Schools and hobby clubs want to show pupils how a pick-and-place robot works, on a desk, without the cost or danger of a real one. They need a small three-axis desktop arm with a claw. It lifts light wooden pieces off the board it stands on, carries them round and sets them down at another spot or on a low shelf. Pupils program only where the claw goes, so a held piece must keep its angle without their help.

The arm is screwed to a 12 mm plywood board. The school supplies the controller, which has four hobby-servo outputs (50 Hz pulses, three-pin plugs at 2.54 mm pitch). The arm works indoors at 10 to 35 °C, in lessons of about an hour, and pupils will sometimes drive it into things. A teacher must be able to mend it with hand tools.

| Item | Target or limit |
|---|---|
| Volume | 150 a year |
| Payload | 30 g |
| Pieces held | blocks up to 20 mm wide, upright dowels 10 to 16 mm |
| Reach, turning axis to claw tips | at least 180 mm |
| Pick-up height | from the board itself |
| Set-down height | up to 100 mm over the board |
| Sweep about the vertical | at least 150°, within 2 s |
| Change in a held piece's angle | 5° at most over the whole travel |
| Return to a spot, at the jaws | within 5 mm |
| Base | inside a 120 mm circle |
| Mass, without board and controller | 250 g at most |
| Supply | 5 V, 4 A at most |
| Material and bought parts | €30 at most |

---

**What the load asks of small servos**

The controller and the price point to four micro servos of 13 g: 0.18 N m at stall, of which I allow half, 0.09 N m, in steady use. The hard case is 30 g at full reach.

The obvious layout puts a servo at each joint, with one more at the wrist to keep the piece level. The shoulder then holds the payload at 0.2 m (0.06 N m), a claw of about 31 g at 0.18 m (0.055 N m) and two servos out on the arm (0.03 N m). That is about 0.14 N m, too much, and it needs a fifth output.

So both arm servos stay in the turret. One swings the main arm. The other turns a 35 mm crank, whose link rocks the forearm by an equal 35 mm tail. Two more parallelograms, joined by a plate at the elbow, hold the claw's angle. Because the claw never tilts, its load acts on the servos as if it hung at the wrist:

- Shoulder: about 90 g at the elbow × 76 mm = 0.067 N m.
- Elbow: about 65 g × 80 mm = 0.051 N m.

Both are under 0.09 N m.

**Link length from the reach**

The main arm leans forward to 18° above level. With 80 mm links the tips reach 76 + 80 + 56 = 212 mm. Links of 65 mm would give 182 mm, with next to nothing to spare. The lean counts most at the board, where the forearm slopes down: the tips reach 76 + 53 + 56 = 185 mm there, and with the main arm at 25° they would stop at 169 mm. At full lean the forearm must stay at least 6° below level, or its tail meets the main arm. That costs less than 1 mm of reach. All three rods are the same 80 mm piece.

**Two servos on one line**

The servos face each other across the tower, with their shafts on the shoulder axis. If the arm and crank hung on the horns alone, the servos' small output bearings would carry every side load. Instead, a lug in the middle of the tower holds a 4 mm brass tube, and both parts turn on it. The servos then give torque and little else.

The crank's horn has a centre screw, driven through the crank's own bore. The shoulder horn's centre screw could not be reached, so it has none. The lug holds the main arm within 0.3 mm sideways, which leaves at least 2.2 mm of spline engaged.

**Play at the jaws**

M3 screws in 3.1 mm drilled holes are the cheapest pivots. At shoulder and elbow they are too loose. The shoulder lug alone would give 0.1/8.2 × 212 = 2.6 mm each way and the forearm's hub 0.1/8.8 × 136 = 1.5 mm. With 1.3 mm from the wrist, the 5 mm is already gone. Brass tubes in bores reamed to 4.03 mm bring shoulder and elbow to about 1.1 and 0.7 mm. Ball bearings would do better, but they would add cost. The other pivots stay M3 with lock nuts.

**Keeping the turret upright**

At full reach the tipping moment is about 0.148 N m, with 1.8 N of weight on the base. I let the disc slide on a greased ring of 63 mm, printed with the drum. The ring's edge then carries 0.148/0.0315 = 4.7 N, and the servo shaft only pulls down with 2.9 N. A ball race would turn more easily, but friction is only about 0.02 N m.

The remaining 0.07 N m accelerates an inertia of about 0.0027 kg m² at 26 rad/s², so half a turn takes about 0.7 s. Gearing the base down by more than 1.2:1 would cut the servo's 180° below the sweep asked for, so it drives the disc directly.

**A claw that holds blocks and dowels**

The servo hangs shaft down on the claw's centre line. A 10-tooth gear drives an 18-tooth wheel under one finger, and toothed sectors make the other finger mirror it. At stall the gear's tooth carries 0.18/0.0075 = 24 N. The finger torque, 0.324 N m, is shared by two jaws at 42 mm, so each presses with 3.9 N. Half of that still far exceeds the 0.5 N that 30 g needs at a friction of 0.3. The tooth-root stress, estimated at 19 MPa with the load at the tip, is still to be tested.

The jaws are toed in 15°, so their faces are parallel on work 24 mm wide. Vees in the jaws centre dowels, and one in the bracket's nose makes room for the thicker ones. The claw hangs 6° nose down, which brings the jaws to about 3 mm over the board before the horn's centre screw touches. Level, they would stop at nearly 6 mm.

Vees square to the claw would tip a standing dowel by those 6° as they close, and the brief allows 5°. So they are cut 6° aslant, and stand upright in use. From the top of the jaws they lean out toward the tips, which keeps a 16 mm dowel 0.7 mm clear of the nose.

A dowel standing on the board also reaches below the jaws, where the servo's horn turns. One of 16 mm can come to about 15 mm from the shaft, and the horn's arm is 16 mm long. I cut that arm to 12 mm; the gear it drives ends at 9 mm.

**Printing, and what it asks of the shapes**

There are 14 different frame pieces. Even at €1,000 a mould, tooling would add €93 to each arm in the first year. The same shapes in aluminium would turn about 115 g of frame into 250 g, the whole mass limit. So the frame is PLA, printed from filament.

Each piece gets a flat bed face. Holes over pockets start on bridged steps, and pivots are drilled or reamed afterwards. The links are drilled in one jig, because a levelling link of the wrong length would tilt the claw. Gears and fingers are printed solid in fine layers. The tubes are sawn brass.

**Bought parts and leads**

Bought are four servos with horns, M3 pivot and cap screws, M2 centre screws, lock nuts and plain nuts, washers, tapping screws, two heat-set inserts and three wood screws, which enter the plywood by 8.6 mm. Servo leads are 250 mm long and hang free. The claw's needs a 150 mm extension to the controller. All four servos get one, with a self-resetting fuse in its red wire, and these come loose in the box. A fuse soldered into the servo's own lead would be lost with each servo that is changed. Four stalled servos draw 4 × 0.8 = 3.2 A.

**Order of assembly, and repair**

1. Screw the base down, slide its servo in sideways, and fit disc and tower.
2. Fit the elbow servo and crank, driving the centre screw through the empty far cheek.
3. Lower the main arm over the lug. Push in the tube and screw on the horn through the same window, then fit the shoulder servo.
4. Add the elbow plate with its links, then the forearm, then the claw.

The base, shoulder and claw servos come out without stripping the linkage, though one ear screw of the claw's servo is reached only with the claw's upper pivot undone. The elbow servo does not: the shoulder has to come apart first.

**Check against the brief**

- Volume, 150 a year: served by printing, which needs no moulds; the printer hours per arm are still to be worked out.
- Payload, 30 g: met by calculation, 0.067 N m at the worst servo against 0.09 N m.
- Pieces: met for blocks and, by calculation, for dowels of 10 to 16 mm; the jaws open to 49 mm at their inner ends. The thickest dowel clears the bracket's nose by 0.7 mm and the claw servo's horn by about 3 mm.
- Reach: met, 212 mm.
- Pick-up from the board: met by calculation, but only on a narrow band, with the tips 157 to 185 mm from the axis. A tray 20 mm high widens it to 142 to 201 mm.
- Set-down height: met, about 150 mm under the jaws.
- Sweep: met, 180°. The time, about 0.7 s by calculation, is to be tested.
- Held angle: to be tested. With the arm back and the forearm up, the levelling rods' levers shrink to 17.5 and 11.7 mm. Pivot play there gives about 0.4/17.5 + 0.6/11.7 rad, or 4.2°, and the tubes add 0.7°. At 4.9° almost nothing is left for unequal links or bending, so the levelling pivots need a closer fit before release.
- Return to a spot: to be tested. The pivots allow about 3 mm each way, and servo backlash adds to it. About 2 mm is left for that, or 0.5° at the base; a servo with more has to be changed for a tighter one.
- Base: met, 100 mm circle.
- Mass: met on an estimate of 200 g, and about 10 g more for the four extensions.
- Supply: met, 3.2 A.
- Cost: not costed. Printing, plain pivots and four equal servos serve it, but a priced parts list must be set against the €30.
- Hour-long lessons, 10 to 35 °C and knocks: to be tested. PLA softens near 60 °C; if the loaded servos come close to that in a 35 °C room, their seats need another plastic. The load of a knock on the gears is still to be calculated.
- Repair with hand tools: met for the screwed joints. The driven gear is glued to its finger, so the two are replaced together.

Weak spots, all still open:

- Without power, only gear friction holds the arm up. The buyer must say whether it may sink; if not, shoulder and elbow each need a spring.
- There are no limit switches. The controller must keep the elbow angle less the shoulder angle between −83° and 35°, and the claw off the board. The controller is the school's, so I have to ask whether it can hold these limits; otherwise the arm needs end stops.
- The claw servo should not be held at stall for long. A stall puts 5 V × 0.8 A = 4 W into a small case, enough to burn a hand, so every servo is fed through the fuse in its extension. The fuse's rating is still to be chosen by test, to pass normal moves and trip in time, and no school gets an arm before that.

design.py (build123d, millimetres) builds the pieces and their assembly, and ends with product, the parts list, where each made piece names the folder of its shop programs. Its other words: bodies: what moves as one, the first standing still; joins: how the copies of a body hold; joints: a tree, each at 0 in the pose drawn; after: joints that move first; loops: pins that close a linkage; couples: gears, screws, belts and cables; cables: drawn only; order: each copy with the way it comes from, and how far; show: about six seconds of the product at work; stands: false if it is held, hung or bolted down; mounted: what a wall, door or bench holds; carries: the load of its use; yearly: how many are made in a year; spec: the ratings, loads, sizes and flows of such a product; drives: what moves each axis; tools: tool points with their payload. Part 1 of 2:

FILE: design.py
"""Printed three-axis desktop arm with a geared claw, on four micro servos. It reaches toward -x;"near" is the -y side."""
import math

from build123d import *


# Linkage
SHOULDER_H = 63  # over the bench
LINK_L = 80  # main arm, forearm and the three links, between centres
CRANK_L = 35  # crank and forearm tail
FRONT_L, FRONT_ANGLE = 21, 123  # levelling pivots over elbow and wrist
REAR_L, REAR_ANGLE = 40, 29  # levelling pivots behind elbow and shoulder

# Pose; angles rise from +x toward +z
ARM_ANGLE = 72
CRANK_ANGLE = -1
CLAW_TILT = 6  # nose down
FINGER_OPEN, FINGER_MAX = 2, 35
GRIP_SQUEEZE = 10  # the claw's servo may be sent this far past shut: it takes up the play of the gears and presses on thin work

# Fasteners and their holes
M3, M3_AF, NUT_H, LOCK_NUT_H = 3, 5.5, 2.4, 4
M3_CAP, CAP_L = (5.5, 3, 2.5, 1.3), 12  # ISO 4762 screws of tower and clamps: head, its height, key, socket depth
M2_CAP = (3.8, 2, 1.5, 1)  # ISO 4762 centre screws of the horns, likewise
M3_HEAD_D, M3_HEAD_H = 5.6, 2.4
M2, M2_HEAD_D, M2_HEAD_H = 2, 4, 1.6
LEVER_SCREW_D, LEVER_SCREW_L, LEVER_PILOT = 1.4, 5, 1.1  # tapping screws that hold a horn to its link
INSERT_D, INSERT_L = 4, 4  # M3 heat-set insert
WASHER_D, WASHER_BORE, WASHER_T = 8, 3.2, 0.5
PIVOT_HOLE, CLAMP_HOLE, M3_HOLE, M2_HOLE, EAR_PILOT = 3.1, 3.2, 3.4, 2.4, 1.6
HEX_POCKET_AF = 5.7
LEAD_IN = 0.4  # chamfer at the mouths of bores, seats and forks
LAYER = 0.2  # of the print
PLAY = 0.1  # left along a pivot, beside each boss or washer that lies between two links
BOSS_D, BOSS_H = 9.6, 0.5  # printed thrust faces between the links
GAP = BOSS_H + PLAY
TUBE_D, TUBE_WALL, TUBE_HOLE = 4, 0.4, 4.03  # brass journals of shoulder and elbow, in reamed bores
SHOULDER_TUBE_L, SHOULDER_TUBE_Y = 24, 12.6  # its length and its far end
ELBOW_TUBE_L = 22  # shorter than its fork, so that the lock nut sets the end play

# Micro servo, MG90S: z = 0 under the ears, output on z, lead at +x
SERVO_L, SERVO_W, SERVO_UP, SERVO_DOWN = 22.8, 12.2, 6.8, 15.9
SERVO_END = 6.1  # from the output to the lead's end of the case
SERVO_MID = SERVO_END - SERVO_L / 2
EARS_L, EAR_T, EAR_R, EAR_PITCH, EAR_HOLE = 32.3, 2.5, 1, 27.8, 2.2
EAR_X = (SERVO_MID - EAR_PITCH / 2, SERVO_MID + EAR_PITCH / 2)
COLLAR_D, COLLAR_TOP, GEAR_COVER_D, GEAR_COVER_X = 11.6, 10.8, 5.6, -6.6
SERVO_SEAMS = (3.6, -10.2)
OUTLET_W, OUTLET_H, OUTLET_DEPTH, OUTLET_Z = 4.2, 1.8, 1.5, 4 - SERVO_DOWN  # the lead leaves through the end wall
SPLINE_D, SPLINE_ROOT_D, SPLINE_TEETH, SPLINE_TOP, SPLINE_THREAD, OUTPUT_FOOT = 4.8, 4.3, 21, 13.8, 4.5, 8.8
SEAT_PLAY = 0.5
SEAT_L, SEAT_W = SERVO_L + SEAT_PLAY, SERVO_W + SEAT_PLAY
HORN_FOOT, HORN_WEB, HORN_TOP, HORN_T = 11.3, 14.4, 15, 1.5
HORN_HUB_D, HORN_ROOT_W, HORN_TIP_W, HORN_REACH = 7.2, 5.4, 3.2, 16
HORN_HOLES = (6, 8, 10, 12, 14)
HORN_SCREWED = (HORN_HOLES[0], HORN_HOLES[-2])  # the two holes by which a single horn is screwed to its link
HORN_PLAY = 0.15  # of a pocket, round its horn
HEAD_ROOM_D = 4.6  # for the head of a horn's centre screw
WIRE_D = 1.2
PLUG_L, PLUG_W, PLUG_T, PLUG_PITCH = 14, 7.9, 2.6, 2.54

# Base
DRUM_D, DRUM_H, DRUM_FILLET = 68, 30, 4
DRUM_WALL, DRUM_FLOOR = 2, 1.2
FLANGE_T, LOBE_R, LOBE_AT, FLANGE_WAIST = 4, 22, 28, 35
LOBES = 3
LOBE_SWEEP = 68  # half of each lobe's arc
FOOT_CIRCLE, FOOT_HOLE = 84, 3.8
WOOD_D, WOOD_HEAD_D, WOOD_HEAD_H = 3.5, 7.5, 3.4
WOOD_L = 16
BENCH_Z = WOOD_L - WOOD_HEAD_H - FLANGE_T  # the bench top; the wood screws reach down into it, to z = 0
SHOULDER_Z = BENCH_Z + SHOULDER_H
BASE_SERVO_TURN = 75  # its lead leaves at the back of the drum
PEDESTAL_L, PEDESTAL_BACK, PEDESTAL_FRONT, PILOT_DEPTH = 35, 8.5, 4, 5.5
PEDESTAL_H = 18.8  # over an open floor: it takes the tallest MG90S case, 18.5 under the ears
LEAD_SLOT_Y, LEAD_SLOT_H = 2.5, 8  # closed end of the lead's slot in the pedestal
LEAD_WAY_W, LEAD_WAY_H = 9, 5  # passes a servo plug
RING_D, RING_BORE = 63, 55  # greased slide ring inside the drum's rim, on which the disc rests
SPIGOT_D, SPIGOT_H, SPIGOT_PLAY = 58, 1.2, 0.3  # on the ring; it centres the disc

# Disc
DISC_D, DISC_T, DISC_GAP = 70, 4.6, 1
DISC_Z = BENCH_Z + DRUM_H + DISC_GAP
TOWER_Z = DISC_Z + DISC_T
LEDGE_W, LEDGE_L, LEDGE_H, LEDGE_DRAFT, LEDGE_R, LEDGE_PLAY = 5.5, 31, 3, 28, 1.2, 0.2
TOWER_SCREWS = ((13, -17), (-13, 17))  # a driver reaches them past the fitted arm
STUD_D, STUD_H = 5, 2.2  # they take the double horn's screws, and locate the tower
STUDS = [(way * HORN_HOLES[-1], 0) for way in (-1, 1)]
BASE_SERVO_Z = BENCH_Z + PEDESTAL_H
DISC_POCKET = BASE_SERVO_Z + HORN_TOP - DISC_Z

# Tower
TOWER_W, TOWER_TOP_W, TOWER_H, TOWER_CUT, TOWER_R = 38, 36, 41, 9, 6
TOWER_L, CHEEK_T = 56, 6.5  # across the arm
TOWER_FLOOR, TOWER_FILLET = 4, 1.5
POST_NEAR, POST_T, POST_R, POST_FOOT_W = -2, 9, 6, 18  # middle lug under the shoulder
POST_FAR = POST_NEAR + POST_T
LUG_R, LUG_FRONT_X, LUG_FRONT_H, LUG_UPPER_ANGLE, LUG_LOWER_ANGLE = 6, 13.5, 37, 31, 57
EAR_Y = TOWER_L / 2  # the ears lie flush in the cheeks and are screwed there, so that the clamp plates lie flat
HORN_Y = EAR_Y - HORN_TOP
WINDOW_CORNER = 0.6  # shortens the bridge over each window
CLAMP_W, CLAMP_L, CLAMP_T, CLAMP_R = 25.5, 34, 3, 9
EAR_HEAD_ROOM_D, EAR_HEAD_ROOM_H = 4.2, 1.8  # in the clamp plate, for the ear screws
CLAMP_PITCH = 18  # the near nuts lie flat against the servo's case, which keeps them from turning
CLAMP_SINK = 2  # for heads and nuts on the cheeks' inner faces
CLAMP_NOTCH_W, CLAMP_NOTCH_H = 4.6, 2
CLAMP_Z = SHOULDER_Z + SERVO_MID

# Links
FOREARM_T, FOREARM_Y = 5, -1  # across the arm
FOREARM_HUB_R = 5.5  # on the far face; it lengthens the elbow's bore
WRIST_R, FOREARM_R, TAIL_DEPTH, TAIL_BLEND = 5.3, 7.2, 2.5, 7
PANEL_DEPTH, PANEL_RIM, PANEL_DRAFT = 1.2, 3, 25
PANEL_FROM, PANEL_TO = -70, -11.5
TAIL_PANEL_L, TAIL_PANEL_W = 21, 4.2
LINK_T, LINK_W, EYE_D, EYE_BLEND = 4, 7.6, 12, 30
RIB_L, RIB_W, RIB_H, RIB_DRAFT = 64, 4, 1, 40
CRANK_T, CRANK_HUB_R, CRANK_EYE_R = 5, 7, 5.3
CRANK_PANEL_FROM, CRANK_PANEL_W, CRANK_LAND_R = 19, 7, 5
CRANK_BOSS_R, CRANK_HUB_H, CRANK_PIN_H = 4.5, 2.4, 1.4  # on the far face: a longer bore for the tube, and room for the drive link's rib
PLATE_T, PLATE_THIN = 8, 4  # elbow plate: at its front corner, and at its hub and rear corner
PLATE_HUB_R = 6.5
PLATE_FRONT_R, PLATE_REAR_R = 6, 5.2
PLATE_WAIST, PLATE_ARCH = (-8.8, 7.5), (19, 11.7)
RAMP_X, RAMP_ANGLE, RAMP_W = -10.6, 60, 3.2
PLATE_RIB_Y, PLATE_RIB_FROM, PLATE_RIB_END = 21, 4, 30
ARM_HUB_R, ARM_EYE_R, ARM_PAD_L, ARM_PAD_H = 7, 5, 15.5, 1
ARM_TAIL_R = 4  # round the horn's tip, under the shoulder
ARM_CHEEK, ARM_FORK_DEPTH = 4, 19  # fork at the elbow
ARM_FOOT_DEPTH, ARM_WEB, ARM_SOLID_L, ARM_RIB_X = 8.5, 2, 19, 42  # the channel opens to the rear
SIDE_PLAY = 0.3  # between crank, main arm and middle lug

# Faces across the arm, as y
FOREARM_NEAR, FOREARM_FAR = FOREARM_Y - FOREARM_T / 2, FOREARM_Y + FOREARM_T / 2
FORK_NEAR = FOREARM_NEAR - GAP
ARM_NEAR = FORK_NEAR - ARM_CHEEK
CRANK_FAR = FORK_NEAR - LINK_T - PLAY - CRANK_PIN_H
FOOT_NEAR = CRANK_FAR + CRANK_HUB_H + SIDE_PLAY
PLATE_NEAR = FOREARM_FAR + GAP
PLATE_FAR = PLATE_NEAR + PLATE_T
FORK_FAR = PLATE_FAR + GAP
ARM_FAR = FORK_FAR + ARM_CHEEK
LUG_NEAR = FORK_FAR + LINK_T + GAP
CHEEK_IN = TOWER_L / 2 - CHEEK_T
FOREARM_HUB_H = PLATE_FAR - PLATE_THIN - FOREARM_FAR
CRANK_WEB, ARM_POCKET = CRANK_FAR + HORN_Y, ARM_FAR - HORN_Y  # both horns lie on the floors of their pockets

# Claw: from the wrist pivot, in the forearm's middle plane
DECK_TOP, DECK_T, NOSE_X, NOSE_L = -10.2, 4.6, -47, 6.5
DECK_W, NOSE_W = 19, 15
PALM_W, PALM_DEPTH = 12, 3.5  # vee in the nose, which lets round work in between the jaws
WRIST_CHEEK_R, WRIST_HEEL, WRIST_FILLET = 5.8, 3.5, 2.5
WRIST_CHEEK_T, WRIST_FAR_T = 4, 4.5
NECK_EYE_R, NECK_CREASE, NECK_SET_BACK, NECK_BOSS = 5.3, 11.5, 1.5, 0.5  # neck up to the levelling pivot
CLAW_SERVO_X = -31
CLAW_HORN_REACH = 12  # its horn's arm is cut to this, to clear thick dowels that reach below the jaws
MODULE, PINION_TEETH, WHEEL_TEETH, SECTOR_TEETH, SHIFT, BACKLASH = 1.5, 10, 18, 14, 0.1, 0.15
GEAR_PRESSURE, ROOT_FILLET = 25, 0.5  # thick, rounded roots bear the stalled servo
WHEEL_KEPT, SECTOR_KEPT = 8, 4  # teeth that are left on the wheel and on each finger
FINGER_Y = MODULE * SECTOR_TEETH / 2
GEAR_CENTRES = MODULE * (PINION_TEETH + WHEEL_TEETH) / 2
MESH_ANGLE = 180 - math.degrees(math.asin(FINGER_Y / GEAR_CENTRES))  # from the near finger's pivot to the servo
FINGER_X = CLAW_SERVO_X - GEAR_CENTRES * math.cos(math.radians(MESH_ANGLE))
CLAW_RATIO = WHEEL_TEETH / PINION_TEETH
FINGER_L, FINGER_T, FINGER_HUB_R = 45, 3, 6.5
FINGER_BOSS_R = 5.5  # thrust face under the deck
BLADE_W, KNUCKLE_R = 7, 12
KNUCKLE_IN, KNUCKLE_OUT = (-24, -0.5), (-28, -6.5)  # the blades bow out round the drive gear, and never pass over it
JAW_L, JAW_H, JAW_T, JAW_TIP_W = 10, 8.5, 3, 4.5
JAW_TOE = 15  # the tips meet first, and the faces stand parallel on work 24 wide
VEE_AT, VEE_W, VEE_DEPTH = 4.5, 6, 1  # groove in each face, for round work; its place is taken at the jaw's top, and it leans by CLAW_TILT to stand upright in use
PEG_D, PEG_HOLE, PEG_H, PEG_AT, PEG_ANGLES = 3.3, 3.5, 2.4, 4.7, (70, 180)  # they clock the wheel on its finger, and are glued in
WHEEL_T, WHEEL_HUB_H, WHEEL_SINK, WHEEL_SINK_D = 3.4, 0.8, 1.4, 6.2
PINION_T = 3.9
PINION_WEB_R = MODULE * (PINION_TEETH / 2 + 1 + SHIFT)  # the two idle tooth gaps beside the horn's arm are filled to the tips
PINION_BORE = 7.17  # reamed 9/32 inch, oversize: a light press that only centres it on the horn's hub
SLOT_PLAY = 0.1  # on each side of the horn's arm
FINGER_Z = DECK_TOP - DECK_T - GAP - FINGER_T
WHEEL_Z = FINGER_Z - WHEEL_HUB_H - WHEEL_T
CLAW_SERVO_Z = DECK_TOP + EAR_T

DOWN = (Align.CENTER, Align.CENTER, Align.MAX)
UP = (Align.CENTER, Align.CENTER, Align.MIN)


def polar(length, angle, start=(0, 0)):
    return (start[0] + length * math.cos(math.radians(angle)), start[1] + length * math.sin(math.radians(angle)))


# Pivots, as (x, z)
SHOULDER = (0, SHOULDER_Z)
ELBOW = polar(LINK_L, ARM_ANGLE, SHOULDER)
WRIST = polar(-LINK_L, CRANK_ANGLE, ELBOW)
CRANK_PIN, TAIL_PIN = (polar(CRANK_L, CRANK_ANGLE, p) for p in (SHOULDER, ELBOW))
FRONT_PIN, CLAW_PIN = (polar(FRONT_L, FRONT_ANGLE, p) for p in (ELBOW, WRIST))
LUG_PIN, REAR_PIN = (polar(REAR_L, REAR_ANGLE, p) for p in (SHOULDER, ELBOW))

# The same pivots in the pieces that carry them
ARM_TAPER = math.degrees(math.asin((ARM_HUB_R - ARM_EYE_R) / LINK_L))  # the main arm is drawn with its front face along x
ARM_EYE = polar(LINK_L, ARM_TAPER)
ARM_TAIL = polar(HORN_TIP_W / 2 - HORN_REACH, ARM_TAPER)
ARM_PILOTS = [polar(-r, ARM_TAPER) for r in HORN_SCREWED]
PLATE_FRONT, PLATE_REAR = polar(FRONT_L, FRONT_ANGLE), polar(REAR_L, REAR_ANGLE)
TOWER_AXIS = SHOULDER_Z - TOWER_Z
TOWER_LUG = polar(REAR_L, REAR_ANGLE, (0, TOWER_AXIS))
NECK_ANGLE = FRONT_ANGLE - CLAW_TILT
NECK_EYE = polar(FRONT_L, NECK_ANGLE)
WRIST_IN = FOREARM_T / 2 + GAP
NECK_FAR = PLATE_FAR - FOREARM_Y


def tapered(a, ra, b, rb):
    """Two round ends with straight flanks."""
    along = math.degrees(math.atan2(b[1] - a[1], b[0] - a[0]))
    off = math.degrees(math.acos((ra - rb) / math.dist(a, b)))
    with BuildSketch() as bar:
        with BuildLine():
            ThreePointArc(polar(ra, along + off, a), polar(-ra, along, a), polar(ra, along - off, a))
            Line(polar(ra, along - off, a), polar(rb, along - off, b))
            ThreePointArc(polar(rb, along - off, b), polar(rb, along, b), polar(rb, along + off, b))
            Line(polar(rb, along + off, b), polar(ra, along + off, a))
        make_face()
    return bar.sketch


def horn_outline(arms, play=0.0):
    """A servo horn seen along its shaft, first arm on +x."""
    with BuildSketch() as horn:
        Circle(HORN_HUB_D / 2 + play)
        for k in range(arms):
            add(tapered((0, 0), HORN_ROOT_W / 2 + play, polar(HORN_REACH - HORN_TIP_W / 2, 180 * k), HORN_TIP_W / 2 + play))
    return horn.sketch


def spline_outline(play=0.0):
    """The servo's 21-tooth output spline."""
    with BuildSketch() as spline:
        Polygon(*[polar((SPLINE_ROOT_D if k % 2 else SPLINE_D) / 2 + play, 180 * k / SPLINE_TEETH) for k in range(2 * SPLINE_TEETH)], align=None)
    return spline.sketch


def gear_outline(teeth, first, count, shift=0.0):
    """Involute teeth: count of them from the angle first. With fewer than all, it closes through the centre."""
    pitch_r, pressure = MODULE * teeth / 2, math.radians(GEAR_PRESSURE)
    base_r, root_r, tip_r = pitch_r * math.cos(pressure), pitch_r + MODULE * (shift - 1.25), pitch_r + MODULE * (shift + 1)
    thickness = MODULE * (math.pi / 2 + 2 * shift * math.tan(pressure)) - BACKLASH / 2

    def half(r):
        roll = math.acos(min(base_r / r, 1))
        return math.degrees(thickness / (2 * pitch_r) + math.tan(pressure) - pressure - math.tan(roll) + roll)

    step, flank = 360 / teeth, half(base_r)
    foot = flank + math.degrees(math.asin(ROOT_FILLET / (root_r + ROOT_FILLET)))  # where the fillet meets the root circle
    neck_r = math.sqrt(root_r * (root_r + 2 * ROOT_FILLET))  # and where it meets the flank
    radii = [base_r + (tip_r - base_r) * (k / 4) ** 1.5 for k in range(5)]
    with BuildSketch() as gear:
        with BuildLine():
            for middle in (first + k * step for k in range(count)):
                for way in (-1, 1):
                    RadiusArc(polar(root_r, middle + way * foot), polar(neck_r, middle + way * flank), -way * ROOT_FILLET)
                    Line(polar(neck_r, middle + way * flank), polar(base_r, middle + way * flank))
                    Spline(*[polar(r, middle + way * half(r)) for r in radii])
                CenterArc((0, 0), tip_r, middle - half(tip_r), 2 * half(tip_r))
                CenterArc((0, 0), root_r, middle + foot, step - 2 * foot)
            if count < teeth:
                Polyline(polar(root_r, first + count * step - foot), (0, 0), polar(root_r, first - foot))
        make_face()
    return gear.sketch


def boss():
    """A thrust face on z = 0; its flank leads the next link in, and prints on an upright wall."""
    with BuildPart() as face:
        Cone(BOSS_D / 2, BOSS_D / 2 - BOSS_H, BOSS_H, align=UP)
    return face.part


def bore(d, length):
    """A through hole from z = 0 up, with a lead-in at both ends."""
    with BuildPart() as hole:
        with BuildSketch(Plane.XZ):
            Polygon((0, 0), (d / 2 + LEAD_IN, 0), (d / 2, LEAD_IN), (d / 2, length - LEAD_IN), (d / 2 + LEAD_IN, length), (0, length), align=None)
        revolve(axis=Axis.Z)
    return hole.part


def seat_mouth(length, width):
    """The lead-in of a servo's seat, below z = 0."""
    with BuildPart() as mouth:
        with BuildSketch():
            Rectangle(length + 2 * LEAD_IN, width + 2 * LEAD_IN)
        extrude(amount=-LEAD_IN, taper=45)
    return mouth.part


def horn_pocket(arms, depth):
    """From z = 0 up, with a lead-in."""
    with BuildPart() as pocket:
        extrude(horn_outline(arms, HORN_PLAY), amount=depth, dir=(0, 0, 1))
        with BuildSketch():
            add(horn_outline(arms, HORN_PLAY + LEAD_IN))
        extrude(amount=LEAD_IN + 0.1, taper=45)
    return pocket.part


def bridge_steps(span, d):
    """Two layers above z = 0 that let a hole of d print over a pocket: a slot across the pocket's span (along y), then a square."""
    with BuildPart() as steps:
        Box(d, span, LAYER, align=UP)
        Box(d, d, 2 * LAYER, align=UP)
    return steps.part


def across(y):
    """An upright plane at y, for sketches in (x, z); its normal points to the near side."""
    return Plane.XZ.offset(-y)


def make_base():
    with BuildPart() as base:
        with BuildSketch(Plane.XZ) as profile:
            rim = LOBE_AT + LOBE_R + 1
            Polygon((0, 0), (rim, 0), (rim, FLANGE_T), (DRUM_D / 2, FLANGE_T), (DRUM_D / 2, DRUM_H), (0, DRUM_H), align=None)
            fillet(profile.vertices().sort_by_distance((DRUM_D / 2, FLANGE_T, 0))[0], DRUM_FILLET)
        revolve(axis=Axis.Z)
        with BuildSketch():
            with BuildLine():
                step = 360 / LOBES
                lobes = [[polar(LOBE_R, k * step + a, polar(LOBE_AT, k * step)) for a in (-LOBE_SWEEP, 0, LOBE_SWEEP)] for k in range(LOBES)]
                for k, lobe in enumerate(lobes):
                    ThreePointArc(*lobe)
                    ThreePointArc(lobes[k - 1][-1], polar(FLANGE_WAIST, (k - 0.5) * step), lobe[0])
            make_face()
        extrude(amount=DRUM_H, mode=Mode.INTERSECT)
        with Locations((0, 0, DRUM_FLOOR)):
            Cylinder(DRUM_D / 2 - DRUM_WALL, DRUM_H, align=UP, mode=Mode.SUBTRACT)
        # Slide ring and spigot, on a corbel inside the rim: the ring takes the turret's weight and tipping moment,
        # and the servo's shaft, whose end float takes up the print's error in height, only holds the disc down
        with BuildSketch(Plane.XZ) as ring:
            wall, mouth, face = DRUM_D / 2 - DRUM_WALL, RING_BORE / 2, DRUM_H + DISC_GAP
            Polygon((mouth, DRUM_H), (wall, DRUM_H - wall + mouth), (wall, DRUM_H), (RING_D / 2, DRUM_H), (RING_D / 2, face),
                    (SPIGOT_D / 2, face), (SPIGOT_D / 2, face + SPIGOT_H), (mouth, face + SPIGOT_H), align=None)
            chamfer(ring.vertices().group_by(Axis.Y)[-1], LEAD_IN)
        revolve(axis=Axis.Z)
        with PolarLocations(FOOT_CIRCLE / 2, LOBES):
            add(bore(FOOT_HOLE, FLANGE_T), mode=Mode.SUBTRACT)
        # Pedestal for the MG90S case and its ear screws; it is open at one side, from which the servo slides in
        seat = Plane.XY.rotated((0, 0, BASE_SERVO_TURN))
        with BuildSketch(seat.offset(DRUM_FLOOR)):
            with Locations((SERVO_MID, (PEDESTAL_BACK - PEDESTAL_FRONT) / 2)):
                RectangleRounded(PEDESTAL_L, PEDESTAL_BACK + PEDESTAL_FRONT, 2)
        extrude(amount=PEDESTAL_H - DRUM_FLOOR)
        with Locations(seat.offset(PEDESTAL_H)):
            with Locations((SERVO_MID, 0)):
                Box(SEAT_L, SEAT_W, PEDESTAL_H, align=DOWN, mode=Mode.SUBTRACT)
                add(seat_mouth(SEAT_L, SEAT_W), mode=Mode.SUBTRACT)
            with Locations(*[(x, 0) for x in EAR_X]):
                Hole(EAR_PILOT / 2, PILOT_DEPTH)
        # Way for the lead: a slot in the pedestal's end, open at the same side, and a window in the drum over the flange
        with BuildSketch(Plane((0, 0, 0), x_dir=seat.y_dir, z_dir=seat.x_dir)):
            Polygon((-SEAT_W / 2, DRUM_FLOOR), (LEAD_SLOT_Y, DRUM_FLOOR), (LEAD_SLOT_Y, LEAD_SLOT_H), (-SEAT_W / 2, LEAD_SLOT_H + LEAD_SLOT_Y + SEAT_W / 2), align=None)
        extrude(amount=PEDESTAL_L / 2, mode=Mode.SUBTRACT)
        with Locations(seat):
            with Locations((DRUM_D / 2, 0, FLANGE_T + DRUM_FILLET)):
                Box(2 * DRUM_FILLET, LEAD_WAY_W, LEAD_WAY_H, mode=Mode.SUBTRACT)
    return base.part


def make_disc():
    with BuildPart() as disc:
        Cylinder(DISC_D / 2, DISC_T, align=UP)
        chamfer(disc.edges().filter_by(GeomType.CIRCLE), LEAD_IN)
        # Two ledges take the tower between them
        with BuildSketch(Plane.XY.offset(DISC_T)):
            Rectangle(TOWER_W + 2 * (LEDGE_PLAY + LEDGE_W), LEDGE_L)
        extrude(amount=LEDGE_H, taper=LEDGE_DRAFT)
        fillet(disc.edges().group_by(Axis.Z)[-1], LEDGE_R)
        with Locations((0, 0, DISC_T)):
            Box(TOWER_W + 2 * LEDGE_PLAY, DISC_D, LEDGE_H, align=UP, mode=Mode.SUBTRACT)
        # Gabled groove for the base's spigot
        with BuildSketch(Plane.XZ):
            inner, outer = RING_BORE / 2 - SPIGOT_PLAY, SPIGOT_D / 2 + SPIGOT_PLAY
            Polygon((inner, 0), (outer, 0), (outer, SPIGOT_H), ((inner + outer) / 2, SPIGOT_H + (outer - inner) / 2), (inner, SPIGOT_H), align=None)
        revolve(axis=Axis.Z, mode=Mode.SUBTRACT)
        # Pocket for the double horn, and two studs over the tips of its arms
        with Locations(*[(*at, DISC_T) for at in STUDS]):
            Cylinder(STUD_D / 2, STUD_H, align=UP)
        chamfer(disc.edges().filter_by(GeomType.CIRCLE).group_by(Axis.Z)[-1], LEAD_IN)
        add(horn_pocket(2, DISC_POCKET), mode=Mode.SUBTRACT)
        Hole(M2_HOLE / 2)
        with Locations((0, 0, DISC_POCKET)):
            add(bridge_steps(HORN_HUB_D + 2 * HORN_PLAY, M2_HOLE), mode=Mode.SUBTRACT)
        with Locations(*STUDS):
            Hole(LEVER_PILOT / 2)
        # Holes for the tower's heat-set inserts
        with Locations(*TOWER_SCREWS):
            Hole(INSERT_D / 2)
    return disc.part


def make_tower():
    window_z = CLAMP_Z - TOWER_Z
    with BuildPart() as tower:
        with BuildSketch():
            RectangleRounded(TOWER_W, TOWER_L, TOWER_R)
        extrude(amount=TOWER_H)
        with BuildSketch(Plane.XZ) as cheek:
            right = [(TOWER_W / 2, 0), (TOWER_W / 2, TOWER_FLOOR), (TOWER_TOP_W / 2, TOWER_H - TOWER_CUT), (TOWER_TOP_W / 2 - TOWER_CUT, TOWER_H)]
            Polygon(*right, *[(-x, z) for x, z in reversed(right)], align=None)
            fillet(cheek.vertices().group_by(Axis.Y)[-1], TOWER_R)
        extrude(amount=TOWER_L, both=True, mode=Mode.INTERSECT)
        with BuildSketch(Plane.YZ):
            with Locations((0, TOWER_FLOOR + TOWER_H / 2)):
                RectangleRounded(2 * CHEEK_IN, TOWER_H, TOWER_FILLET)
        extrude(amount=TOWER_W, both=True, mode=Mode.SUBTRACT)
        # Middle lug for the shoulder tube
        with BuildSketch(across(POST_FAR)):
            add(tapered((0, TOWER_FLOOR), POST_FOOT_W / 2, (0, TOWER_AXIS), POST_R))
            split(bisect_by=Plane.XZ.offset(-TOWER_FLOOR / 2), keep=Keep.BOTTOM)
        extrude(amount=POST_T)
        chamfer([e for e in tower.edges() if min(abs(e.center().Y - y) for y in (POST_NEAR, POST_FAR)) < 1e-3 and e.center().Z > TOWER_FLOOR + 1], LEAD_IN)
        with Locations(across(POST_FAR)):
            with Locations((0, TOWER_AXIS)):
                add(bore(TUBE_HOLE, POST_T), mode=Mode.SUBTRACT)
        # Rear lug for the levelling link
        heel = polar(LUG_R, LUG_LOWER_ANGLE - 90, TOWER_LUG)
        root_x = TOWER_TOP_W / 2
        root = (root_x, heel[1] - (heel[0] - root_x) * math.tan(math.radians(LUG_LOWER_ANGLE)))
        crest = (TOWER_LUG[0], LUG_FRONT_H + (TOWER_LUG[0] - LUG_FRONT_X) * math.tan(math.radians(LUG_UPPER_ANGLE)))
        with BuildSketch(across(CHEEK_IN)):
            Polygon((LUG_FRONT_X, 0), (root_x, 0), root, heel, crest, (LUG_FRONT_X, LUG_FRONT_H), align=None)
            with Locations(TOWER_LUG):
                Circle(LUG_R)
        extrude(amount=CHEEK_IN - LUG_NEAR)
        with Locations(across(LUG_NEAR)):
            with Locations(TOWER_LUG):
                add(boss())
        with Locations(across(CHEEK_IN)):
            with Locations(TOWER_LUG):
                add(bore(PIVOT_HOLE, CHEEK_IN - LUG_NEAR + BOSS_H), mode=Mode.SUBTRACT)
        # Seats for the MG90S cases and their ears; pockets on the inner faces take the near clamp's heads and the far clamp's nuts
        for way in (-1, 1):
            face = Plane((0, way * TOWER_L / 2, window_z), x_dir=(1, 0, 0), z_dir=(0, way, 0))
            with BuildSketch(face) as window:
                Rectangle(SEAT_W, SEAT_L)
                chamfer(window.vertices(), WINDOW_CORNER)
            extrude(amount=-CHEEK_T, mode=Mode.SUBTRACT)
            with Locations(face):
                with GridLocations(CLAMP_PITCH, 0, 2, 1):
                    Hole(CLAMP_HOLE / 2, CHEEK_T)
                with GridLocations(0, EAR_PITCH, 1, 2):
                    Hole(EAR_PILOT / 2, CHEEK_T)
            with Locations(face.offset(-EAR_T)):
                Wedge(SEAT_W, LEAD_IN, SEAT_L + 2 * LEAD_IN, 0, LEAD_IN, SEAT_W, SEAT_L + LEAD_IN, rotation=(-90, 0, 0), align=(Align.CENTER, Align.MIN, Align.CENTER), mode=Mode.SUBTRACT)  # lead-in
            with BuildSketch(face) as ears:
                Rectangle(SEAT_W, EARS_L + SEAT_PLAY)
                chamfer(ears.vertices(), EAR_R)
            extrude(amount=-EAR_T, mode=Mode.SUBTRACT)
            with BuildSketch(face.offset(-CHEEK_T)):
                with GridLocations(CLAMP_PITCH, 0, 2, 1):
                    RegularPolygon(HEX_POCKET_AF / 2, 6, major_radius=False, rotation=30)
            extrude(amount=CLAMP_SINK, mode=Mode.SUBTRACT)
        # Screw holes, sockets for the disc's studs, and room for the head of its centre screw
        with Locations(*TOWER_SCREWS):
            Cylinder(M3_HOLE / 2, TOWER_FLOOR, align=UP, mode=Mode.SUBTRACT)
        with Locations(*STUDS):
            Cylinder(STUD_D / 2 + LEDGE_PLAY, STUD_H + 2 * LAYER, align=UP, mode=Mode.SUBTRACT)
        Cylinder(HEAD_ROOM_D / 2, M2_HEAD_H + 0.6, align=UP, mode=Mode.SUBTRACT)
    return tower.part


def make_clamp_plate():
    """z = 0 lies on the cheek and the ears."""
    with BuildPart() as plate:
        with BuildSketch():
            RectangleRounded(CLAMP_W, CLAMP_L, CLAMP_R)
            Rectangle(SEAT_W, SEAT_L, mode=Mode.SUBTRACT)  # MG90S case
            with Locations((0, SEAT_L / 2)):
                RectangleRounded(CLAMP_NOTCH_W, 2 * CLAMP_NOTCH_H, 1.5, mode=Mode.SUBTRACT)  # passes the lead
            with GridLocations(CLAMP_PITCH, 0, 2, 1):
                Circle(CLAMP_HOLE / 2, mode=Mode.SUBTRACT)
        extrude(amount=CLAMP_T)
        with BuildSketch():
            SlotCenterToCenter(EAR_PITCH, EAR_HEAD_ROOM_D, rotation=90)
        extrude(amount=EAR_HEAD_ROOM_H, mode=Mode.SUBTRACT)
        add(seat_mouth(SEAT_W, SEAT_L), rotation=(180, 0, 0), mode=Mode.SUBTRACT)
    return plate.part


def make_main_arm():
    """z = 0 is the far face."""
    width, foot = ARM_FAR - ARM_NEAR, ARM_FAR - FOOT_NEAR
    foot_slot, far_foot, fork_x = POST_T + 2 * SIDE_PLAY, ARM_FAR - POST_FAR - SIDE_PLAY, LINK_L - ARM_FORK_DEPTH
    with BuildPart() as arm:
        extrude(tapered((0, 0), ARM_HUB_R, ARM_EYE, ARM_EYE_R), amount=width + ARM_PAD_H, dir=(0, 0, 1))
        # The near face steps back above its pad, and below it for the crank's hub
        with BuildSketch(Plane.XZ):
            Polygon((ARM_PAD_L - ARM_PAD_H, width + ARM_PAD_H), (ARM_PAD_L, width), (2 * LINK_L, width), (2 * LINK_L, width + ARM_PAD_H), align=None)
            with Locations((CRANK_BOSS_R + 1, foot)):
                Rectangle(LINK_L, width, align=(Align.MAX, Align.MIN))
            # Fork round forearm and elbow plate
            with Locations((fork_x + LINK_L / 2, width / 2)):
                RectangleRounded(LINK_L, FORK_FAR - FORK_NEAR, 1.5)
            # Fork round the tower's middle lug
            with Locations((ARM_FOOT_DEPTH - LINK_L / 2, far_foot + foot_slot / 2)):
                RectangleRounded(LINK_L, foot_slot, 1)
        extrude(amount=2 * ARM_HUB_R, both=True, mode=Mode.SUBTRACT)
        # Two bays behind the front web
        with BuildSketch(across(ARM_HUB_R - ARM_WEB)):
            for start, end in ((ARM_SOLID_L, ARM_RIB_X), (ARM_RIB_X + ARM_WEB, fork_x - ARM_WEB)):
                with Locations(((start + end) / 2, width / 2)):
                    RectangleRounded(end - start, width - 3 * ARM_WEB, 2)
        extrude(amount=2 * ARM_HUB_R, mode=Mode.SUBTRACT)
        # Thrust faces in the elbow's fork
        with Locations((*ARM_EYE, ARM_CHEEK)):
            add(boss())
        with Locations((*ARM_EYE, width - ARM_CHEEK)):
            add(boss(), rotation=(180, 0, 0))
        # Tail for the shoulder servo's horn: it points down, so that its screws are driven through the tower's empty window
        with BuildSketch():
            with BuildLine():
                tip = [polar(ARM_TAIL_R, a, ARM_TAIL) for a in (135, 200, 260)]
                ThreePointArc(*tip)
                Polyline(tip[-1], (0, 1 - ARM_HUB_R), (0, ARM_HUB_R), (tip[0][0] + ARM_HUB_R - tip[0][1], ARM_HUB_R), tip[0])
            make_face()
        extrude(amount=far_foot, dir=(0, 0, 1))
        add(horn_pocket(1, ARM_POCKET), rotation=(0, 0, ARM_TAPER + 180), mode=Mode.SUBTRACT)
        with Locations(*ARM_PILOTS):
            Cylinder(LEVER_PILOT / 2, far_foot, align=UP, mode=Mode.SUBTRACT)
        cheek = ARM_CHEEK + BOSS_H
        for centre, low, high in (((0, 0), ARM_POCKET, far_foot), ((0, 0), far_foot + foot_slot, foot), (ARM_EYE, 0, cheek), (ARM_EYE, width - cheek, width)):
            with Locations((*centre, low)):
                add(bore(TUBE_HOLE, high - low), mode=Mode.SUBTRACT)
    return arm.part


def make_crank():
    """z = 0 is the far face."""
    with BuildPart() as crank:
        extrude(tapered((0, 0), CRANK_HUB_R, (CRANK_L, 0), CRANK_EYE_R), amount=CRANK_T, dir=(0, 0, 1))
        with BuildSketch(Plane.XY.offset(CRANK_T)):
            with Locations((CRANK_PANEL_FROM, 0)):
                RectangleRounded(CRANK_L - CRANK_PANEL_FROM, CRANK_PANEL_W, 1, align=(Align.MIN, Align.CENTER))
            with Locations((CRANK_L, 0)):
                Circle(CRANK_LAND_R, mode=Mode.SUBTRACT)
        extrude(amount=-PANEL_DEPTH, mode=Mode.SUBTRACT)
        # Hub and pin boss
        Cylinder(CRANK_BOSS_R, CRANK_HUB_H, align=DOWN)
        with Locations((CRANK_L, 0)):
            Cylinder(CRANK_BOSS_R, CRANK_PIN_H, align=DOWN)
        chamfer(crank.edges().filter_by(lambda e: e.geom_type == GeomType.CIRCLE and e.center().Z < -LEAD_IN), LEAD_IN)
        # Pocket and pilots for the elbow servo's horn; its centre screw goes in through the bore
        with Locations((0, 0, CRANK_T)):
            add(horn_pocket(1, CRANK_T - CRANK_WEB), rotation=(180, 0, 0), mode=Mode.SUBTRACT)
        with Locations(*[(r, 0) for r in HORN_SCREWED]):
            Hole(LEVER_PILOT / 2)
        with Locations((0, 0, -CRANK_HUB_H)):
            add(bore(TUBE_HOLE, CRANK_HUB_H + CRANK_T), mode=Mode.SUBTRACT)
        with Locations((0, 0, CRANK_WEB)):
            add(bridge_steps(HORN_HUB_D + 2 * HORN_PLAY, TUBE_HOLE + LAYER), rotation=(180, 0, 0), mode=Mode.SUBTRACT)
        with Locations((CRANK_L, 0, -CRANK_PIN_H)):
            add(bore(PIVOT_HOLE, CRANK_PIN_H + CRANK_T), mode=Mode.SUBTRACT)
    return crank.part


def make_forearm():
    """The elbow is at the origin, the wrist on -x; z = 0 is the far face."""
    def panel_r(x):
        return FOREARM_R + (FOREARM_R - WRIST_R) * x / LINK_L - PANEL_RIM

    with BuildPart() as forearm:
        with BuildSketch() as outline:
            add(tapered((0, 0), FOREARM_R, (-LINK_L, 0), WRIST_R))
            with Locations((0, -TAIL_DEPTH)):
                Rectangle(CRANK_L, FOREARM_R + TAIL_DEPTH, align=Align.MIN)
            with Locations((CRANK_L, 0)):
                Circle(FOREARM_R)
            fillet(outline.vertices().filter_by(lambda v: abs(v.Y + TAIL_DEPTH) < 1e-3), TAIL_BLEND)
        extrude(amount=FOREARM_T)
        chamfer([edge for face in forearm.faces().filter_by(Axis.Z) for edge in face.edges()], LEAD_IN)  # leads it into both forks
        for z, depth in ((0, PANEL_DEPTH), (FOREARM_T, -PANEL_DEPTH)):
            with BuildSketch(Plane.XY.offset(z)):
                add(tapered((PANEL_TO, 0), panel_r(PANEL_TO), (PANEL_FROM, 0), panel_r(PANEL_FROM)))
                with Locations((CRANK_L / 2, (FOREARM_R - TAIL_DEPTH) / 2)):
                    SlotOverall(TAIL_PANEL_L, TAIL_PANEL_W)
            extrude(amount=depth, taper=PANEL_DRAFT, mode=Mode.SUBTRACT)
        # Hub against the elbow plate
        Cylinder(FOREARM_HUB_R, FOREARM_HUB_H, align=DOWN)
        chamfer(forearm.edges().group_by(Axis.Z)[0], LEAD_IN)
        with Locations((0, 0, -FOREARM_HUB_H)):
            add(bore(TUBE_HOLE, FOREARM_HUB_H + FOREARM_T), mode=Mode.SUBTRACT)
        with Locations((-LINK_L, 0), (CRANK_L, 0)):
            add(bore(PIVOT_HOLE, FOREARM_T), mode=Mode.SUBTRACT)
    return forearm.part


def make_link():
    with BuildPart() as link:
        with BuildSketch() as outline:
            Rectangle(LINK_L, LINK_W, align=(Align.MIN, Align.CENTER))
            with Locations((0, 0), (LINK_L, 0)):
                Circle(EYE_D / 2)
            fillet(outline.vertices().filter_by(lambda v: abs(abs(v.Y) - LINK_W / 2) < 1e-3), EYE_BLEND)
        extrude(amount=LINK_T)
        with BuildSketch(Plane.XY.offset(LINK_T)):
            with Locations((LINK_L / 2, 0)):
                SlotOverall(RIB_L, RIB_W)
        extrude(amount=RIB_H, taper=RIB_DRAFT)
        with Locations((0, 0), (LINK_L, 0)):
            add(bore(PIVOT_HOLE, LINK_T), mode=Mode.SUBTRACT)
    return link.part


def make_elbow_plate():
    """The elbow is at the origin; z = 0 is the flat far face."""
    front = [polar(PLATE_FRONT_R, a, PLATE_FRONT) for a in (90, 165, 240)]
    rear = [polar(PLATE_REAR_R, a, PLATE_REAR) for a in (-90, 0, 90)]
    hub = [polar(PLATE_HUB_R, a) for a in (185, 270, -15)]
    ramp = Plane((RAMP_X, 0, 0), x_dir=(*polar(1, RAMP_ANGLE - 90), 0), z_dir=(*polar(-1, RAMP_ANGLE), 0))
    with BuildPart() as plate:
        # Behind a ramp the plate is thin, so that the forearm's hub has room and the screw heads of tail and rear corner pass each other
        with BuildSketch(ramp):
            Polygon((-REAR_L, 0), (2 * REAR_L, 0), (2 * REAR_L, PLATE_THIN), (RAMP_W, PLATE_THIN), (0, PLATE_T), (-REAR_L, PLATE_T), align=None)
        extrude(amount=2 * REAR_L, both=True)
        # A rib along the top edge runs out toward the rear corner
        with BuildSketch(across(PLATE_RIB_Y)):
            Polygon((0, 0), (PLATE_RIB_END, 0), (PLATE_RIB_END, PLATE_THIN), (PLATE_RIB_FROM, PLATE_T), (0, PLATE_T), align=None)
        extrude(amount=-FRONT_L)
        with BuildSketch():
            with BuildLine():
                ThreePointArc(*front)
                ThreePointArc(front[-1], PLATE_WAIST, hub[0])
                ThreePointArc(*hub)
                ThreePointArc(hub[-1], PLATE_ARCH, rear[0])
                ThreePointArc(*rear)
                Line(rear[-1], front[0])
            make_face()
        extrude(amount=PLATE_T, mode=Mode.INTERSECT)
        add(bore(TUBE_HOLE, PLATE_THIN), mode=Mode.SUBTRACT)
        for centre, thickness in ((PLATE_FRONT, PLATE_T), (PLATE_REAR, PLATE_THIN)):
            with Locations(centre):
                add(bore(PIVOT_HOLE, thickness), mode=Mode.SUBTRACT)
    return plate.part


def make_claw_bracket():
    """The wrist pivot is the y axis."""
    deck_z, far = DECK_TOP - DECK_T, WRIST_IN + WRIST_FAR_T
    neck_near = WRIST_IN - NECK_BOSS
    neck = Plane((0, 0, 0), x_dir=Plane.XZ.from_local_coords(polar(1, NECK_ANGLE)), z_dir=Plane.XZ.from_local_coords(polar(1, NECK_ANGLE + 90)))
    with BuildPart() as bracket:
        # Neck: it leans in toward its eye, and thickens out to the upper link
        with BuildSketch(across(NECK_FAR)):
            add(tapered((0, 0), WRIST_CHEEK_R - 0.2, NECK_EYE, NECK_EYE_R))
        extrude(amount=NECK_FAR - neck_near)
        with BuildSketch(neck):
            eye = FRONT_L - NECK_EYE_R
            Polygon((0, WRIST_IN + NECK_SET_BACK), (NECK_CREASE, WRIST_IN + NECK_SET_BACK), (eye, WRIST_IN), (2 * FRONT_L, WRIST_IN), (2 * FRONT_L, NECK_FAR), (eye - 1, NECK_FAR), (WRIST_CHEEK_R, far), (0, far), align=None)
        extrude(amount=FRONT_L, both=True, mode=Mode.INTERSECT)
        with BuildSketch(across(WRIST_IN)):
            with Locations(NECK_EYE):
                Circle(NECK_EYE_R - NECK_BOSS)
        extrude(amount=NECK_BOSS)
        # Cheeks on both sides of the forearm
        toe, heel = -WRIST_CHEEK_R - WRIST_FILLET, [(WRIST_CHEEK_R - WRIST_HEEL, deck_z), (WRIST_CHEEK_R, deck_z + WRIST_HEEL)]
        for y, thickness in ((-WRIST_IN, WRIST_CHEEK_T), (far, WRIST_FAR_T)):
            with BuildSketch(across(y)) as cheek:
                with BuildLine():
                    ThreePointArc((WRIST_CHEEK_R, 0), (0, WRIST_CHEEK_R), (-WRIST_CHEEK_R, 0))
                    Line((-WRIST_CHEEK_R, 0), (-WRIST_CHEEK_R, DECK_TOP + WRIST_FILLET))
                    RadiusArc((-WRIST_CHEEK_R, DECK_TOP + WRIST_FILLET), (toe, DECK_TOP), WRIST_FILLET)
                    Polyline((toe, DECK_TOP), (toe, deck_z), *heel, (WRIST_CHEEK_R, 0))
                make_face()
                fillet([cheek.vertices().sort_by_distance((*corner, 0))[0] for corner in heel], WRIST_HEEL)
            extrude(amount=thickness)
        # Thrust faces against the forearm and the upper link
        for centre, y, turn in (((0, 0), WRIST_IN, 0), ((0, 0), -WRIST_IN, 180), (NECK_EYE, NECK_FAR, 180)):
            with Locations(across(y)):
                with Locations(centre):
                    add(boss(), rotation=(turn, 0, 0))
        # Deck, with a lobe at each finger's pivot
        with BuildSketch(Plane.XY.offset(deck_z)):
            half = [(NOSE_X, PALM_W / 2), (NOSE_X, NOSE_W / 2), (NOSE_X + NOSE_L, DECK_W / 2), (FINGER_X, DECK_W / 2), (-WRIST_CHEEK_R, DECK_W / 2), (0, WRIST_IN + WRIST_CHEEK_T)]
            Polygon((NOSE_X + PALM_DEPTH, 0), *[(x, -y) for x, y in half], *reversed(half), align=None)
            with Locations((FINGER_X, -FINGER_Y), (FINGER_X, FINGER_Y)):
                Circle(FINGER_HUB_R)
        extrude(amount=DECK_T)
        # Seat for the MG90S case, and pilots for its ear screws
        with Locations((CLAW_SERVO_X - SERVO_MID, 0, DECK_TOP)):
            Box(SEAT_L, SEAT_W, DECK_T, align=DOWN, mode=Mode.SUBTRACT)
            add(seat_mouth(SEAT_L, SEAT_W), mode=Mode.SUBTRACT)
        with Locations(*[(CLAW_SERVO_X - x, 0, DECK_TOP) for x in EAR_X]):
            Hole(EAR_PILOT / 2, DECK_T)
        with Locations((FINGER_X, -FINGER_Y, deck_z), (FINGER_X, FINGER_Y, deck_z)):
            add(bore(PIVOT_HOLE, DECK_T), mode=Mode.SUBTRACT)
        for centre, y, length in (((0, 0), BOSS_H - WRIST_IN, WRIST_CHEEK_T + BOSS_H), ((0, 0), far, WRIST_FAR_T + BOSS_H), (NECK_EYE, NECK_FAR + BOSS_H, NECK_FAR + BOSS_H - neck_near)):
            with Locations(across(y)):
                with Locations(centre):
                    add(bore(PIVOT_HOLE, length), mode=Mode.SUBTRACT)
    return bracket.part


def finger(first_tooth):
    """A finger as it lies when shut, on the near side: pivot at the origin, the jaw's tip at y = FINGER_Y."""
    tip = (-FINGER_L, FINGER_Y)
    with BuildPart() as part:
        with BuildSketch() as blade:
            Polygon((0, BLADE_W / 2), KNUCKLE_IN, polar(JAW_L, -JAW_TOE, tip), tip, (-FINGER_L, FINGER_Y - JAW_TIP_W), KNUCKLE_OUT, (0, -BLADE_W / 2), align=None)
            fillet([blade.vertices().sort_by_distance((*corner, 0))[0] for corner in (KNUCKLE_IN, KNUCKLE_OUT)], KNUCKLE_R)
            Circle(FINGER_HUB_R)
            add(gear_outline(SECTOR_TEETH, first_tooth, SECTOR_KEPT))
        extrude(amount=FINGER_T)
        Cylinder(FINGER_BOSS_R, FINGER_T + BOSS_H, align=UP)
        # Jaw, toed in, with its vee
        with BuildSketch(Plane.YZ.offset(-FINGER_L)):
            with BuildLine():
                back, foot = FINGER_Y - JAW_T, JAW_TIP_W - JAW_T
                Polyline((back - foot, FINGER_T), (FINGER_Y, FINGER_T), (FINGER_Y, JAW_H), (back, JAW_H), (back, FINGER_T + foot))
                RadiusArc((back, FINGER_T + foot), (back - foot, FINGER_T), foot)
            make_face()
        extrude(amount=JAW_L, dir=(*polar(1, -JAW_TOE), 0))
        lean = math.radians(CLAW_TILT)
        with BuildSketch(Plane.XY.shift_origin((*polar(VEE_AT - JAW_H * math.tan(lean), -JAW_TOE, tip), 0)).rotated((0, 0, -JAW_TOE))):
            Polygon((0, -VEE_DEPTH), (VEE_W, VEE_DEPTH), (-VEE_W, VEE_DEPTH), align=None)
        extrude(amount=2 * JAW_H, dir=(*polar(math.sin(lean), -JAW_TOE), math.cos(lean)), mode=Mode.SUBTRACT)
        add(bore(PIVOT_HOLE, FINGER_T + BOSS_H), mode=Mode.SUBTRACT)
    return part.part


def make_left_finger():
    with BuildPart() as left:
        add(finger(90 - 2 * 360 / SECTOR_TEETH))
        with Locations(*[polar(PEG_AT, a) for a in PEG_ANGLES]):
            Hole(PEG_HOLE / 2)  # for the driven gear's pegs
    return left.part


def make_right_finger():
    with BuildPart() as right:
        add(finger(90 - 2.5 * 360 / SECTOR_TEETH))
        mirror(about=Plane.XZ, mode=Mode.REPLACE)
    return right.part


def make_driven_gear():
    """As it lies when the claw is shut."""
    phase = ((MESH_ANGLE - FINGER_OPEN * CLAW_RATIO) * PINION_TEETH / 360 + 0.5) % 1  # in pitches, to mesh with the drive gear
    with BuildPart() as gear:
        extrude(gear_outline(WHEEL_TEETH, MESH_ANGLE + (phase + 1 - WHEEL_KEPT) * 360 / WHEEL_TEETH, WHEEL_KEPT, -SHIFT), amount=WHEEL_T, dir=(0, 0, 1))
        Cylinder(FINGER_HUB_R, WHEEL_T + WHEEL_HUB_H, align=UP, rotation=(0, 0, 90))
        with Locations(*[(*polar(PEG_AT, a), WHEEL_T + WHEEL_HUB_H) for a in PEG_ANGLES]):
            Cylinder(PEG_D / 2, PEG_H, align=UP)
        chamfer(gear.edges().group_by(Axis.Z)[-1], LEAD_IN)
        Hole(PIVOT_HOLE / 2)
        Cylinder(WHEEL_SINK_D / 2, WHEEL_SINK, align=UP, mode=Mode.SUBTRACT)
        with Locations((0, 0, WHEEL_SINK)):
            add(bridge_steps(WHEEL_SINK_D, PIVOT_HOLE), mode=Mode.SUBTRACT)
    return gear.part


def make_drive_gear():
    """It is pressed over the horn's hub; the horn's arm drives it by the slot on top, along +x."""
    with BuildPart() as gear:
        extrude(gear_outline(PINION_TEETH, 0, PINION_TEETH, SHIFT), amount=PINION_T, dir=(0, 0, 1))
        # Web that carries the slot's walls and floor
        step = 360 / PINION_TEETH
        with BuildSketch():
            with BuildLine():
                CenterArc((0, 0), PINION_WEB_R, -step, 2 * step)
                Polyline(polar(PINION_WEB_R, step), (0, 0), polar(PINION_WEB_R, -step))
            make_face()
        extrude(amount=PINION_T, dir=(0, 0, 1))
        add(bore(PINION_BORE, PINION_T), mode=Mode.SUBTRACT)
        with BuildSketch(Plane.XY.offset(PINION_T)):
            add(horn_outline(1, SLOT_PLAY))
        extrude(amount=-HORN_T, mode=Mode.SUBTRACT)
    return gear.part

def tube(length):
    with BuildPart() as part:
        with BuildSketch():
            Circle(TUBE_D / 2)
            Circle(TUBE_D / 2 - TUBE_WALL, mode=Mode.SUBTRACT)
        extrude(amount=length)
    return part.part


def make_shoulder_tube():
    return tube(SHOULDER_TUBE_L)


def make_elbow_tube():
    return tube(ELBOW_TUBE_L)


# Bought pieces

def make_servo_case():
    with BuildPart() as case:
        with BuildSketch(Plane.XY.offset(-SERVO_DOWN)):
            with Locations((SERVO_MID, 0)):
                RectangleRounded(SERVO_L, SERVO_W, 0.8)
        extrude(amount=SERVO_DOWN + SERVO_UP)
        for z in SERVO_SEAMS:
            with BuildSketch(Plane.XY.offset(z)):
                with Locations((SERVO_MID, 0)):
                    Rectangle(SERVO_L + 1, SERVO_W + 1)
                    RectangleRounded(SERVO_L - 0.4, SERVO_W - 0.4, 0.6, mode=Mode.SUBTRACT)
            extrude(amount=0.2, mode=Mode.SUBTRACT)
        with BuildSketch():
            with Locations((SERVO_MID, 0)):
                RectangleRounded(EARS_L, SERVO_W, EAR_R)
            with Locations(*[(x, 0) for x in EAR_X]):
                Circle(EAR_HOLE / 2, mode=Mode.SUBTRACT)
        extrude(amount=EAR_T)
        with BuildSketch(Plane.XY.offset(SERVO_UP)):
            Circle(COLLAR_D / 2)
            with Locations((GEAR_COVER_X, 0)):
                Circle(GEAR_COVER_D / 2)
        extrude(amount=COLLAR_TOP - SERVO_UP)
        with Locations((0, 0, COLLAR_TOP)):
            Hole(SPLINE_D / 2 + 0.05, COLLAR_TOP - OUTPUT_FOOT)
        with Locations((SERVO_END, 0, OUTLET_Z)):
            Box(2 * OUTLET_DEPTH, OUTLET_W, OUTLET_H, mode=Mode.SUBTRACT)
        # Heads of the four case screws, sunk in the bottom cap
        with BuildSketch(Plane.XY.offset(-SERVO_DOWN)):
            with Locations((SERVO_MID, 0)):
                with GridLocations(SERVO_L - 3.6, SERVO_W - 3.6, 2, 2):
                    Circle(1.3)
                    Circle(1.1, mode=Mode.SUBTRACT)
                    Rectangle(1.4, 0.3)
                    Rectangle(0.3, 1.4)
        extrude(amount=0.5, mode=Mode.SUBTRACT)
    return case.part


def make_servo_output():
    with BuildPart() as output:
        with Locations((0, 0, OUTPUT_FOOT)):
            Cylinder(SPLINE_D / 2, COLLAR_TOP - OUTPUT_FOOT, align=UP)
        with BuildSketch(Plane.XY.offset(COLLAR_TOP)):
            add(spline_outline())
        extrude(amount=SPLINE_TOP - COLLAR_TOP)
        with Locations((0, 0, SPLINE_TOP)):
            Hole(M2 / 2, SPLINE_THREAD)
    return output.part


def horn(arms):
    with BuildPart() as part:
        with BuildSketch(Plane.XY.offset(HORN_TOP)):
            add(horn_outline(arms))
            with Locations(*[polar(x, 180 * k) for x in HORN_HOLES for k in range(arms)]):
                Circle(0.5, mode=Mode.SUBTRACT)
        extrude(amount=-HORN_T)
        with Locations((0, 0, HORN_FOOT)):
            Cylinder(HORN_HUB_D / 2, HORN_TOP - HORN_FOOT, align=UP)
        with BuildSketch(Plane.XY.offset(HORN_FOOT)):
            add(spline_outline(0.02))
        extrude(amount=SPLINE_TOP - HORN_FOOT, mode=Mode.SUBTRACT)
        with Locations((0, 0, HORN_TOP)):
            CounterBoreHole(M2_HOLE / 2, HEAD_ROOM_D / 2, HORN_TOP - HORN_WEB)
    return part.part


def make_single_horn():
    return horn(1)


def make_double_horn():
    return horn(2)


def make_claw_horn():
    """A single horn with its arm cut short."""
    with BuildPart() as part:
        add(horn(1))
        with Locations((CLAW_HORN_REACH, 0, HORN_TOP)):
            Box(HORN_REACH, 2 * HORN_TIP_W, 4 * HORN_T, align=(Align.MIN, Align.CENTER, Align.CENTER), mode=Mode.SUBTRACT)
    return part.part


def make_servo_plug():
    """Three sockets at 2.54; the lead enters at the origin, the sockets open toward +x."""
    with BuildPart() as plug:
        Box(PLUG_L, PLUG_W, PLUG_T, align=(Align.MIN, Align.CENTER, Align.CENTER))
        chamfer(plug.edges().filter_by(Axis.X).group_by(Axis.Z)[0], 0.5)  # keyed
        with GridLocations(0, PLUG_PITCH, 1, 3):
            with Locations((PLUG_L, 0, 0)):
                Box(PLUG_L, 1, 1, mode=Mode.SUBTRACT)
            with Locations((0.6 * PLUG_L, 0, PLUG_T / 2)):
                Box(3, 1.6, 1, mode=Mode.SUBTRACT)  # latch windows
    return plug.part


def cross_recess(span, depth):
    """Below z = 0."""
    with BuildPart() as recess:
        for plane in (Plane.XZ, Plane.YZ):
            with BuildSketch(plane):
                Polygon((-span / 2, 0), (-span / 6, -depth), (span / 6, -depth), (span / 2, 0), align=None)
            extrude(amount=span / 10, both=True)
    return recess.part


def pan_screw(d, length, head_d, head_h, point=False):
    """Cross-recessed pan head on z = 0, shank down."""
    tip = [(d / 2, 0.8 * d - length), (0.1 * d, -length)] if point else [(d / 2, 0.12 * d - length), (0.38 * d, -length)]
    with BuildPart() as screw:
        with BuildSketch(Plane.XZ):
            with BuildLine():
                rim, crown = (head_d / 2, 0.42 * head_h), (0.29 * head_d, head_h)
                Polyline(rim, (head_d / 2, 0), (d / 2, 0), *tip, (0, -length), (0, head_h), crown)
                RadiusArc(crown, rim, 0.75 * head_h)
            make_face()
        revolve(axis=Axis.Z)
        with Locations((0, 0, head_h)):
            add(cross_recess(0.54 * head_d, 0.65 * head_h), mode=Mode.SUBTRACT)
    return screw.part


def hexagon(height):
    """An M3 hexagon on z = 0, with its corners broken."""
    with BuildPart() as part:
        with BuildSketch():
            RegularPolygon(M3_AF / 2, 6, major_radius=False)
        extrude(amount=height)
        with BuildSketch(Plane.XZ):
            Polygon((0, 0), (M3_AF / 2 - 0.05, 0), (0.6 * M3_AF, 0.4), (0.6 * M3_AF, height - 0.4), (M3_AF / 2 - 0.05, height), (0, height), align=None)
        revolve(axis=Axis.Z, mode=Mode.INTERSECT)
    return part.part


def socket_screw(d, length, head_d, head_h, key, socket):
    """Socket cap head on z = 0, shank down."""
    with BuildPart() as screw:
        Cylinder(head_d / 2, head_h, align=UP)
        Cylinder(d / 2, length, align=DOWN)
        rims = screw.edges().filter_by(GeomType.CIRCLE).sort_by(Axis.Z)
        chamfer([rims[0], rims[-1]], d / 10)
        with BuildSketch(Plane.XY.offset(head_h)):
            RegularPolygon(key / 2, 6, major_radius=False)
        extrude(amount=-socket, mode=Mode.SUBTRACT)
    return screw.part


def make_insert():
    with BuildPart() as insert:
        Cylinder(INSERT_D / 2, INSERT_L, align=DOWN)
        Hole(M3 / 2)
    return insert.part


def make_nut():
    with BuildPart() as nut:
        add(hexagon(NUT_H))
        Hole(M3 / 2)
    return nut.part


def make_lock_nut():
    with BuildPart() as nut:
        add(hexagon(NUT_H))
        Cylinder(M3_AF / 2 - 0.15, LOCK_NUT_H, align=UP)
        fillet(nut.edges().sort_by(Axis.Z)[-1], 0.5)
        Hole(M3 / 2)
    return nut.part


def make_washer():
    with BuildPart() as washer:
        Cylinder(WASHER_D / 2, WASHER_T, align=UP)
        Hole(WASHER_BORE / 2)
    return washer.part


def make_wood_screw():
    """Bugle head; its neck bears in the mouth of the hole at z = 0."""
    neck, tip = FOOT_HOLE / 2 + LEAD_IN, WOOD_HEAD_H - WOOD_L
    with BuildPart() as screw:
        with BuildSketch(Plane.XZ):
            with BuildLine():
                rim = (WOOD_HEAD_D / 2, WOOD_HEAD_H - 0.5)
                Polyline((neck, 0), (WOOD_D / 2, WOOD_D / 2 - neck), (WOOD_D / 2, tip + WOOD_D), (0.15, tip), (0, tip), (0, WOOD_HEAD_H), (WOOD_HEAD_D / 2, WOOD_HEAD_H), rim)
                RadiusArc(rim, (neck, 0), -WOOD_HEAD_H)
            make_face()
        revolve(axis=Axis.Z)
        with Locations((0, 0, WOOD_HEAD_H)):
            add(cross_recess(4.4, 2.4), mode=Mode.SUBTRACT)
    return screw.part


# Places

def spot(pivot, y=0):
    return (pivot[0], y, pivot[1])


def near(pivot, y, angle=0):
    """At a pivot, with the piece's z toward the near side."""
    return Pos(spot(pivot, y)) * Rot(90, 0, 0) * Rot(0, 0, angle)


def far(pivot, y, angle=0):
    """At a pivot, with the piece's z toward the far side."""
    return near(pivot, y, angle) * Rot(180, 0, 0)


BENCH, FLIP = Pos(0, 0, BENCH_Z), Rot(180, 0, 0)
CLAW = Pos(spot(WRIST, FOREARM_Y)) * Rot(0, -CLAW_TILT, 0)
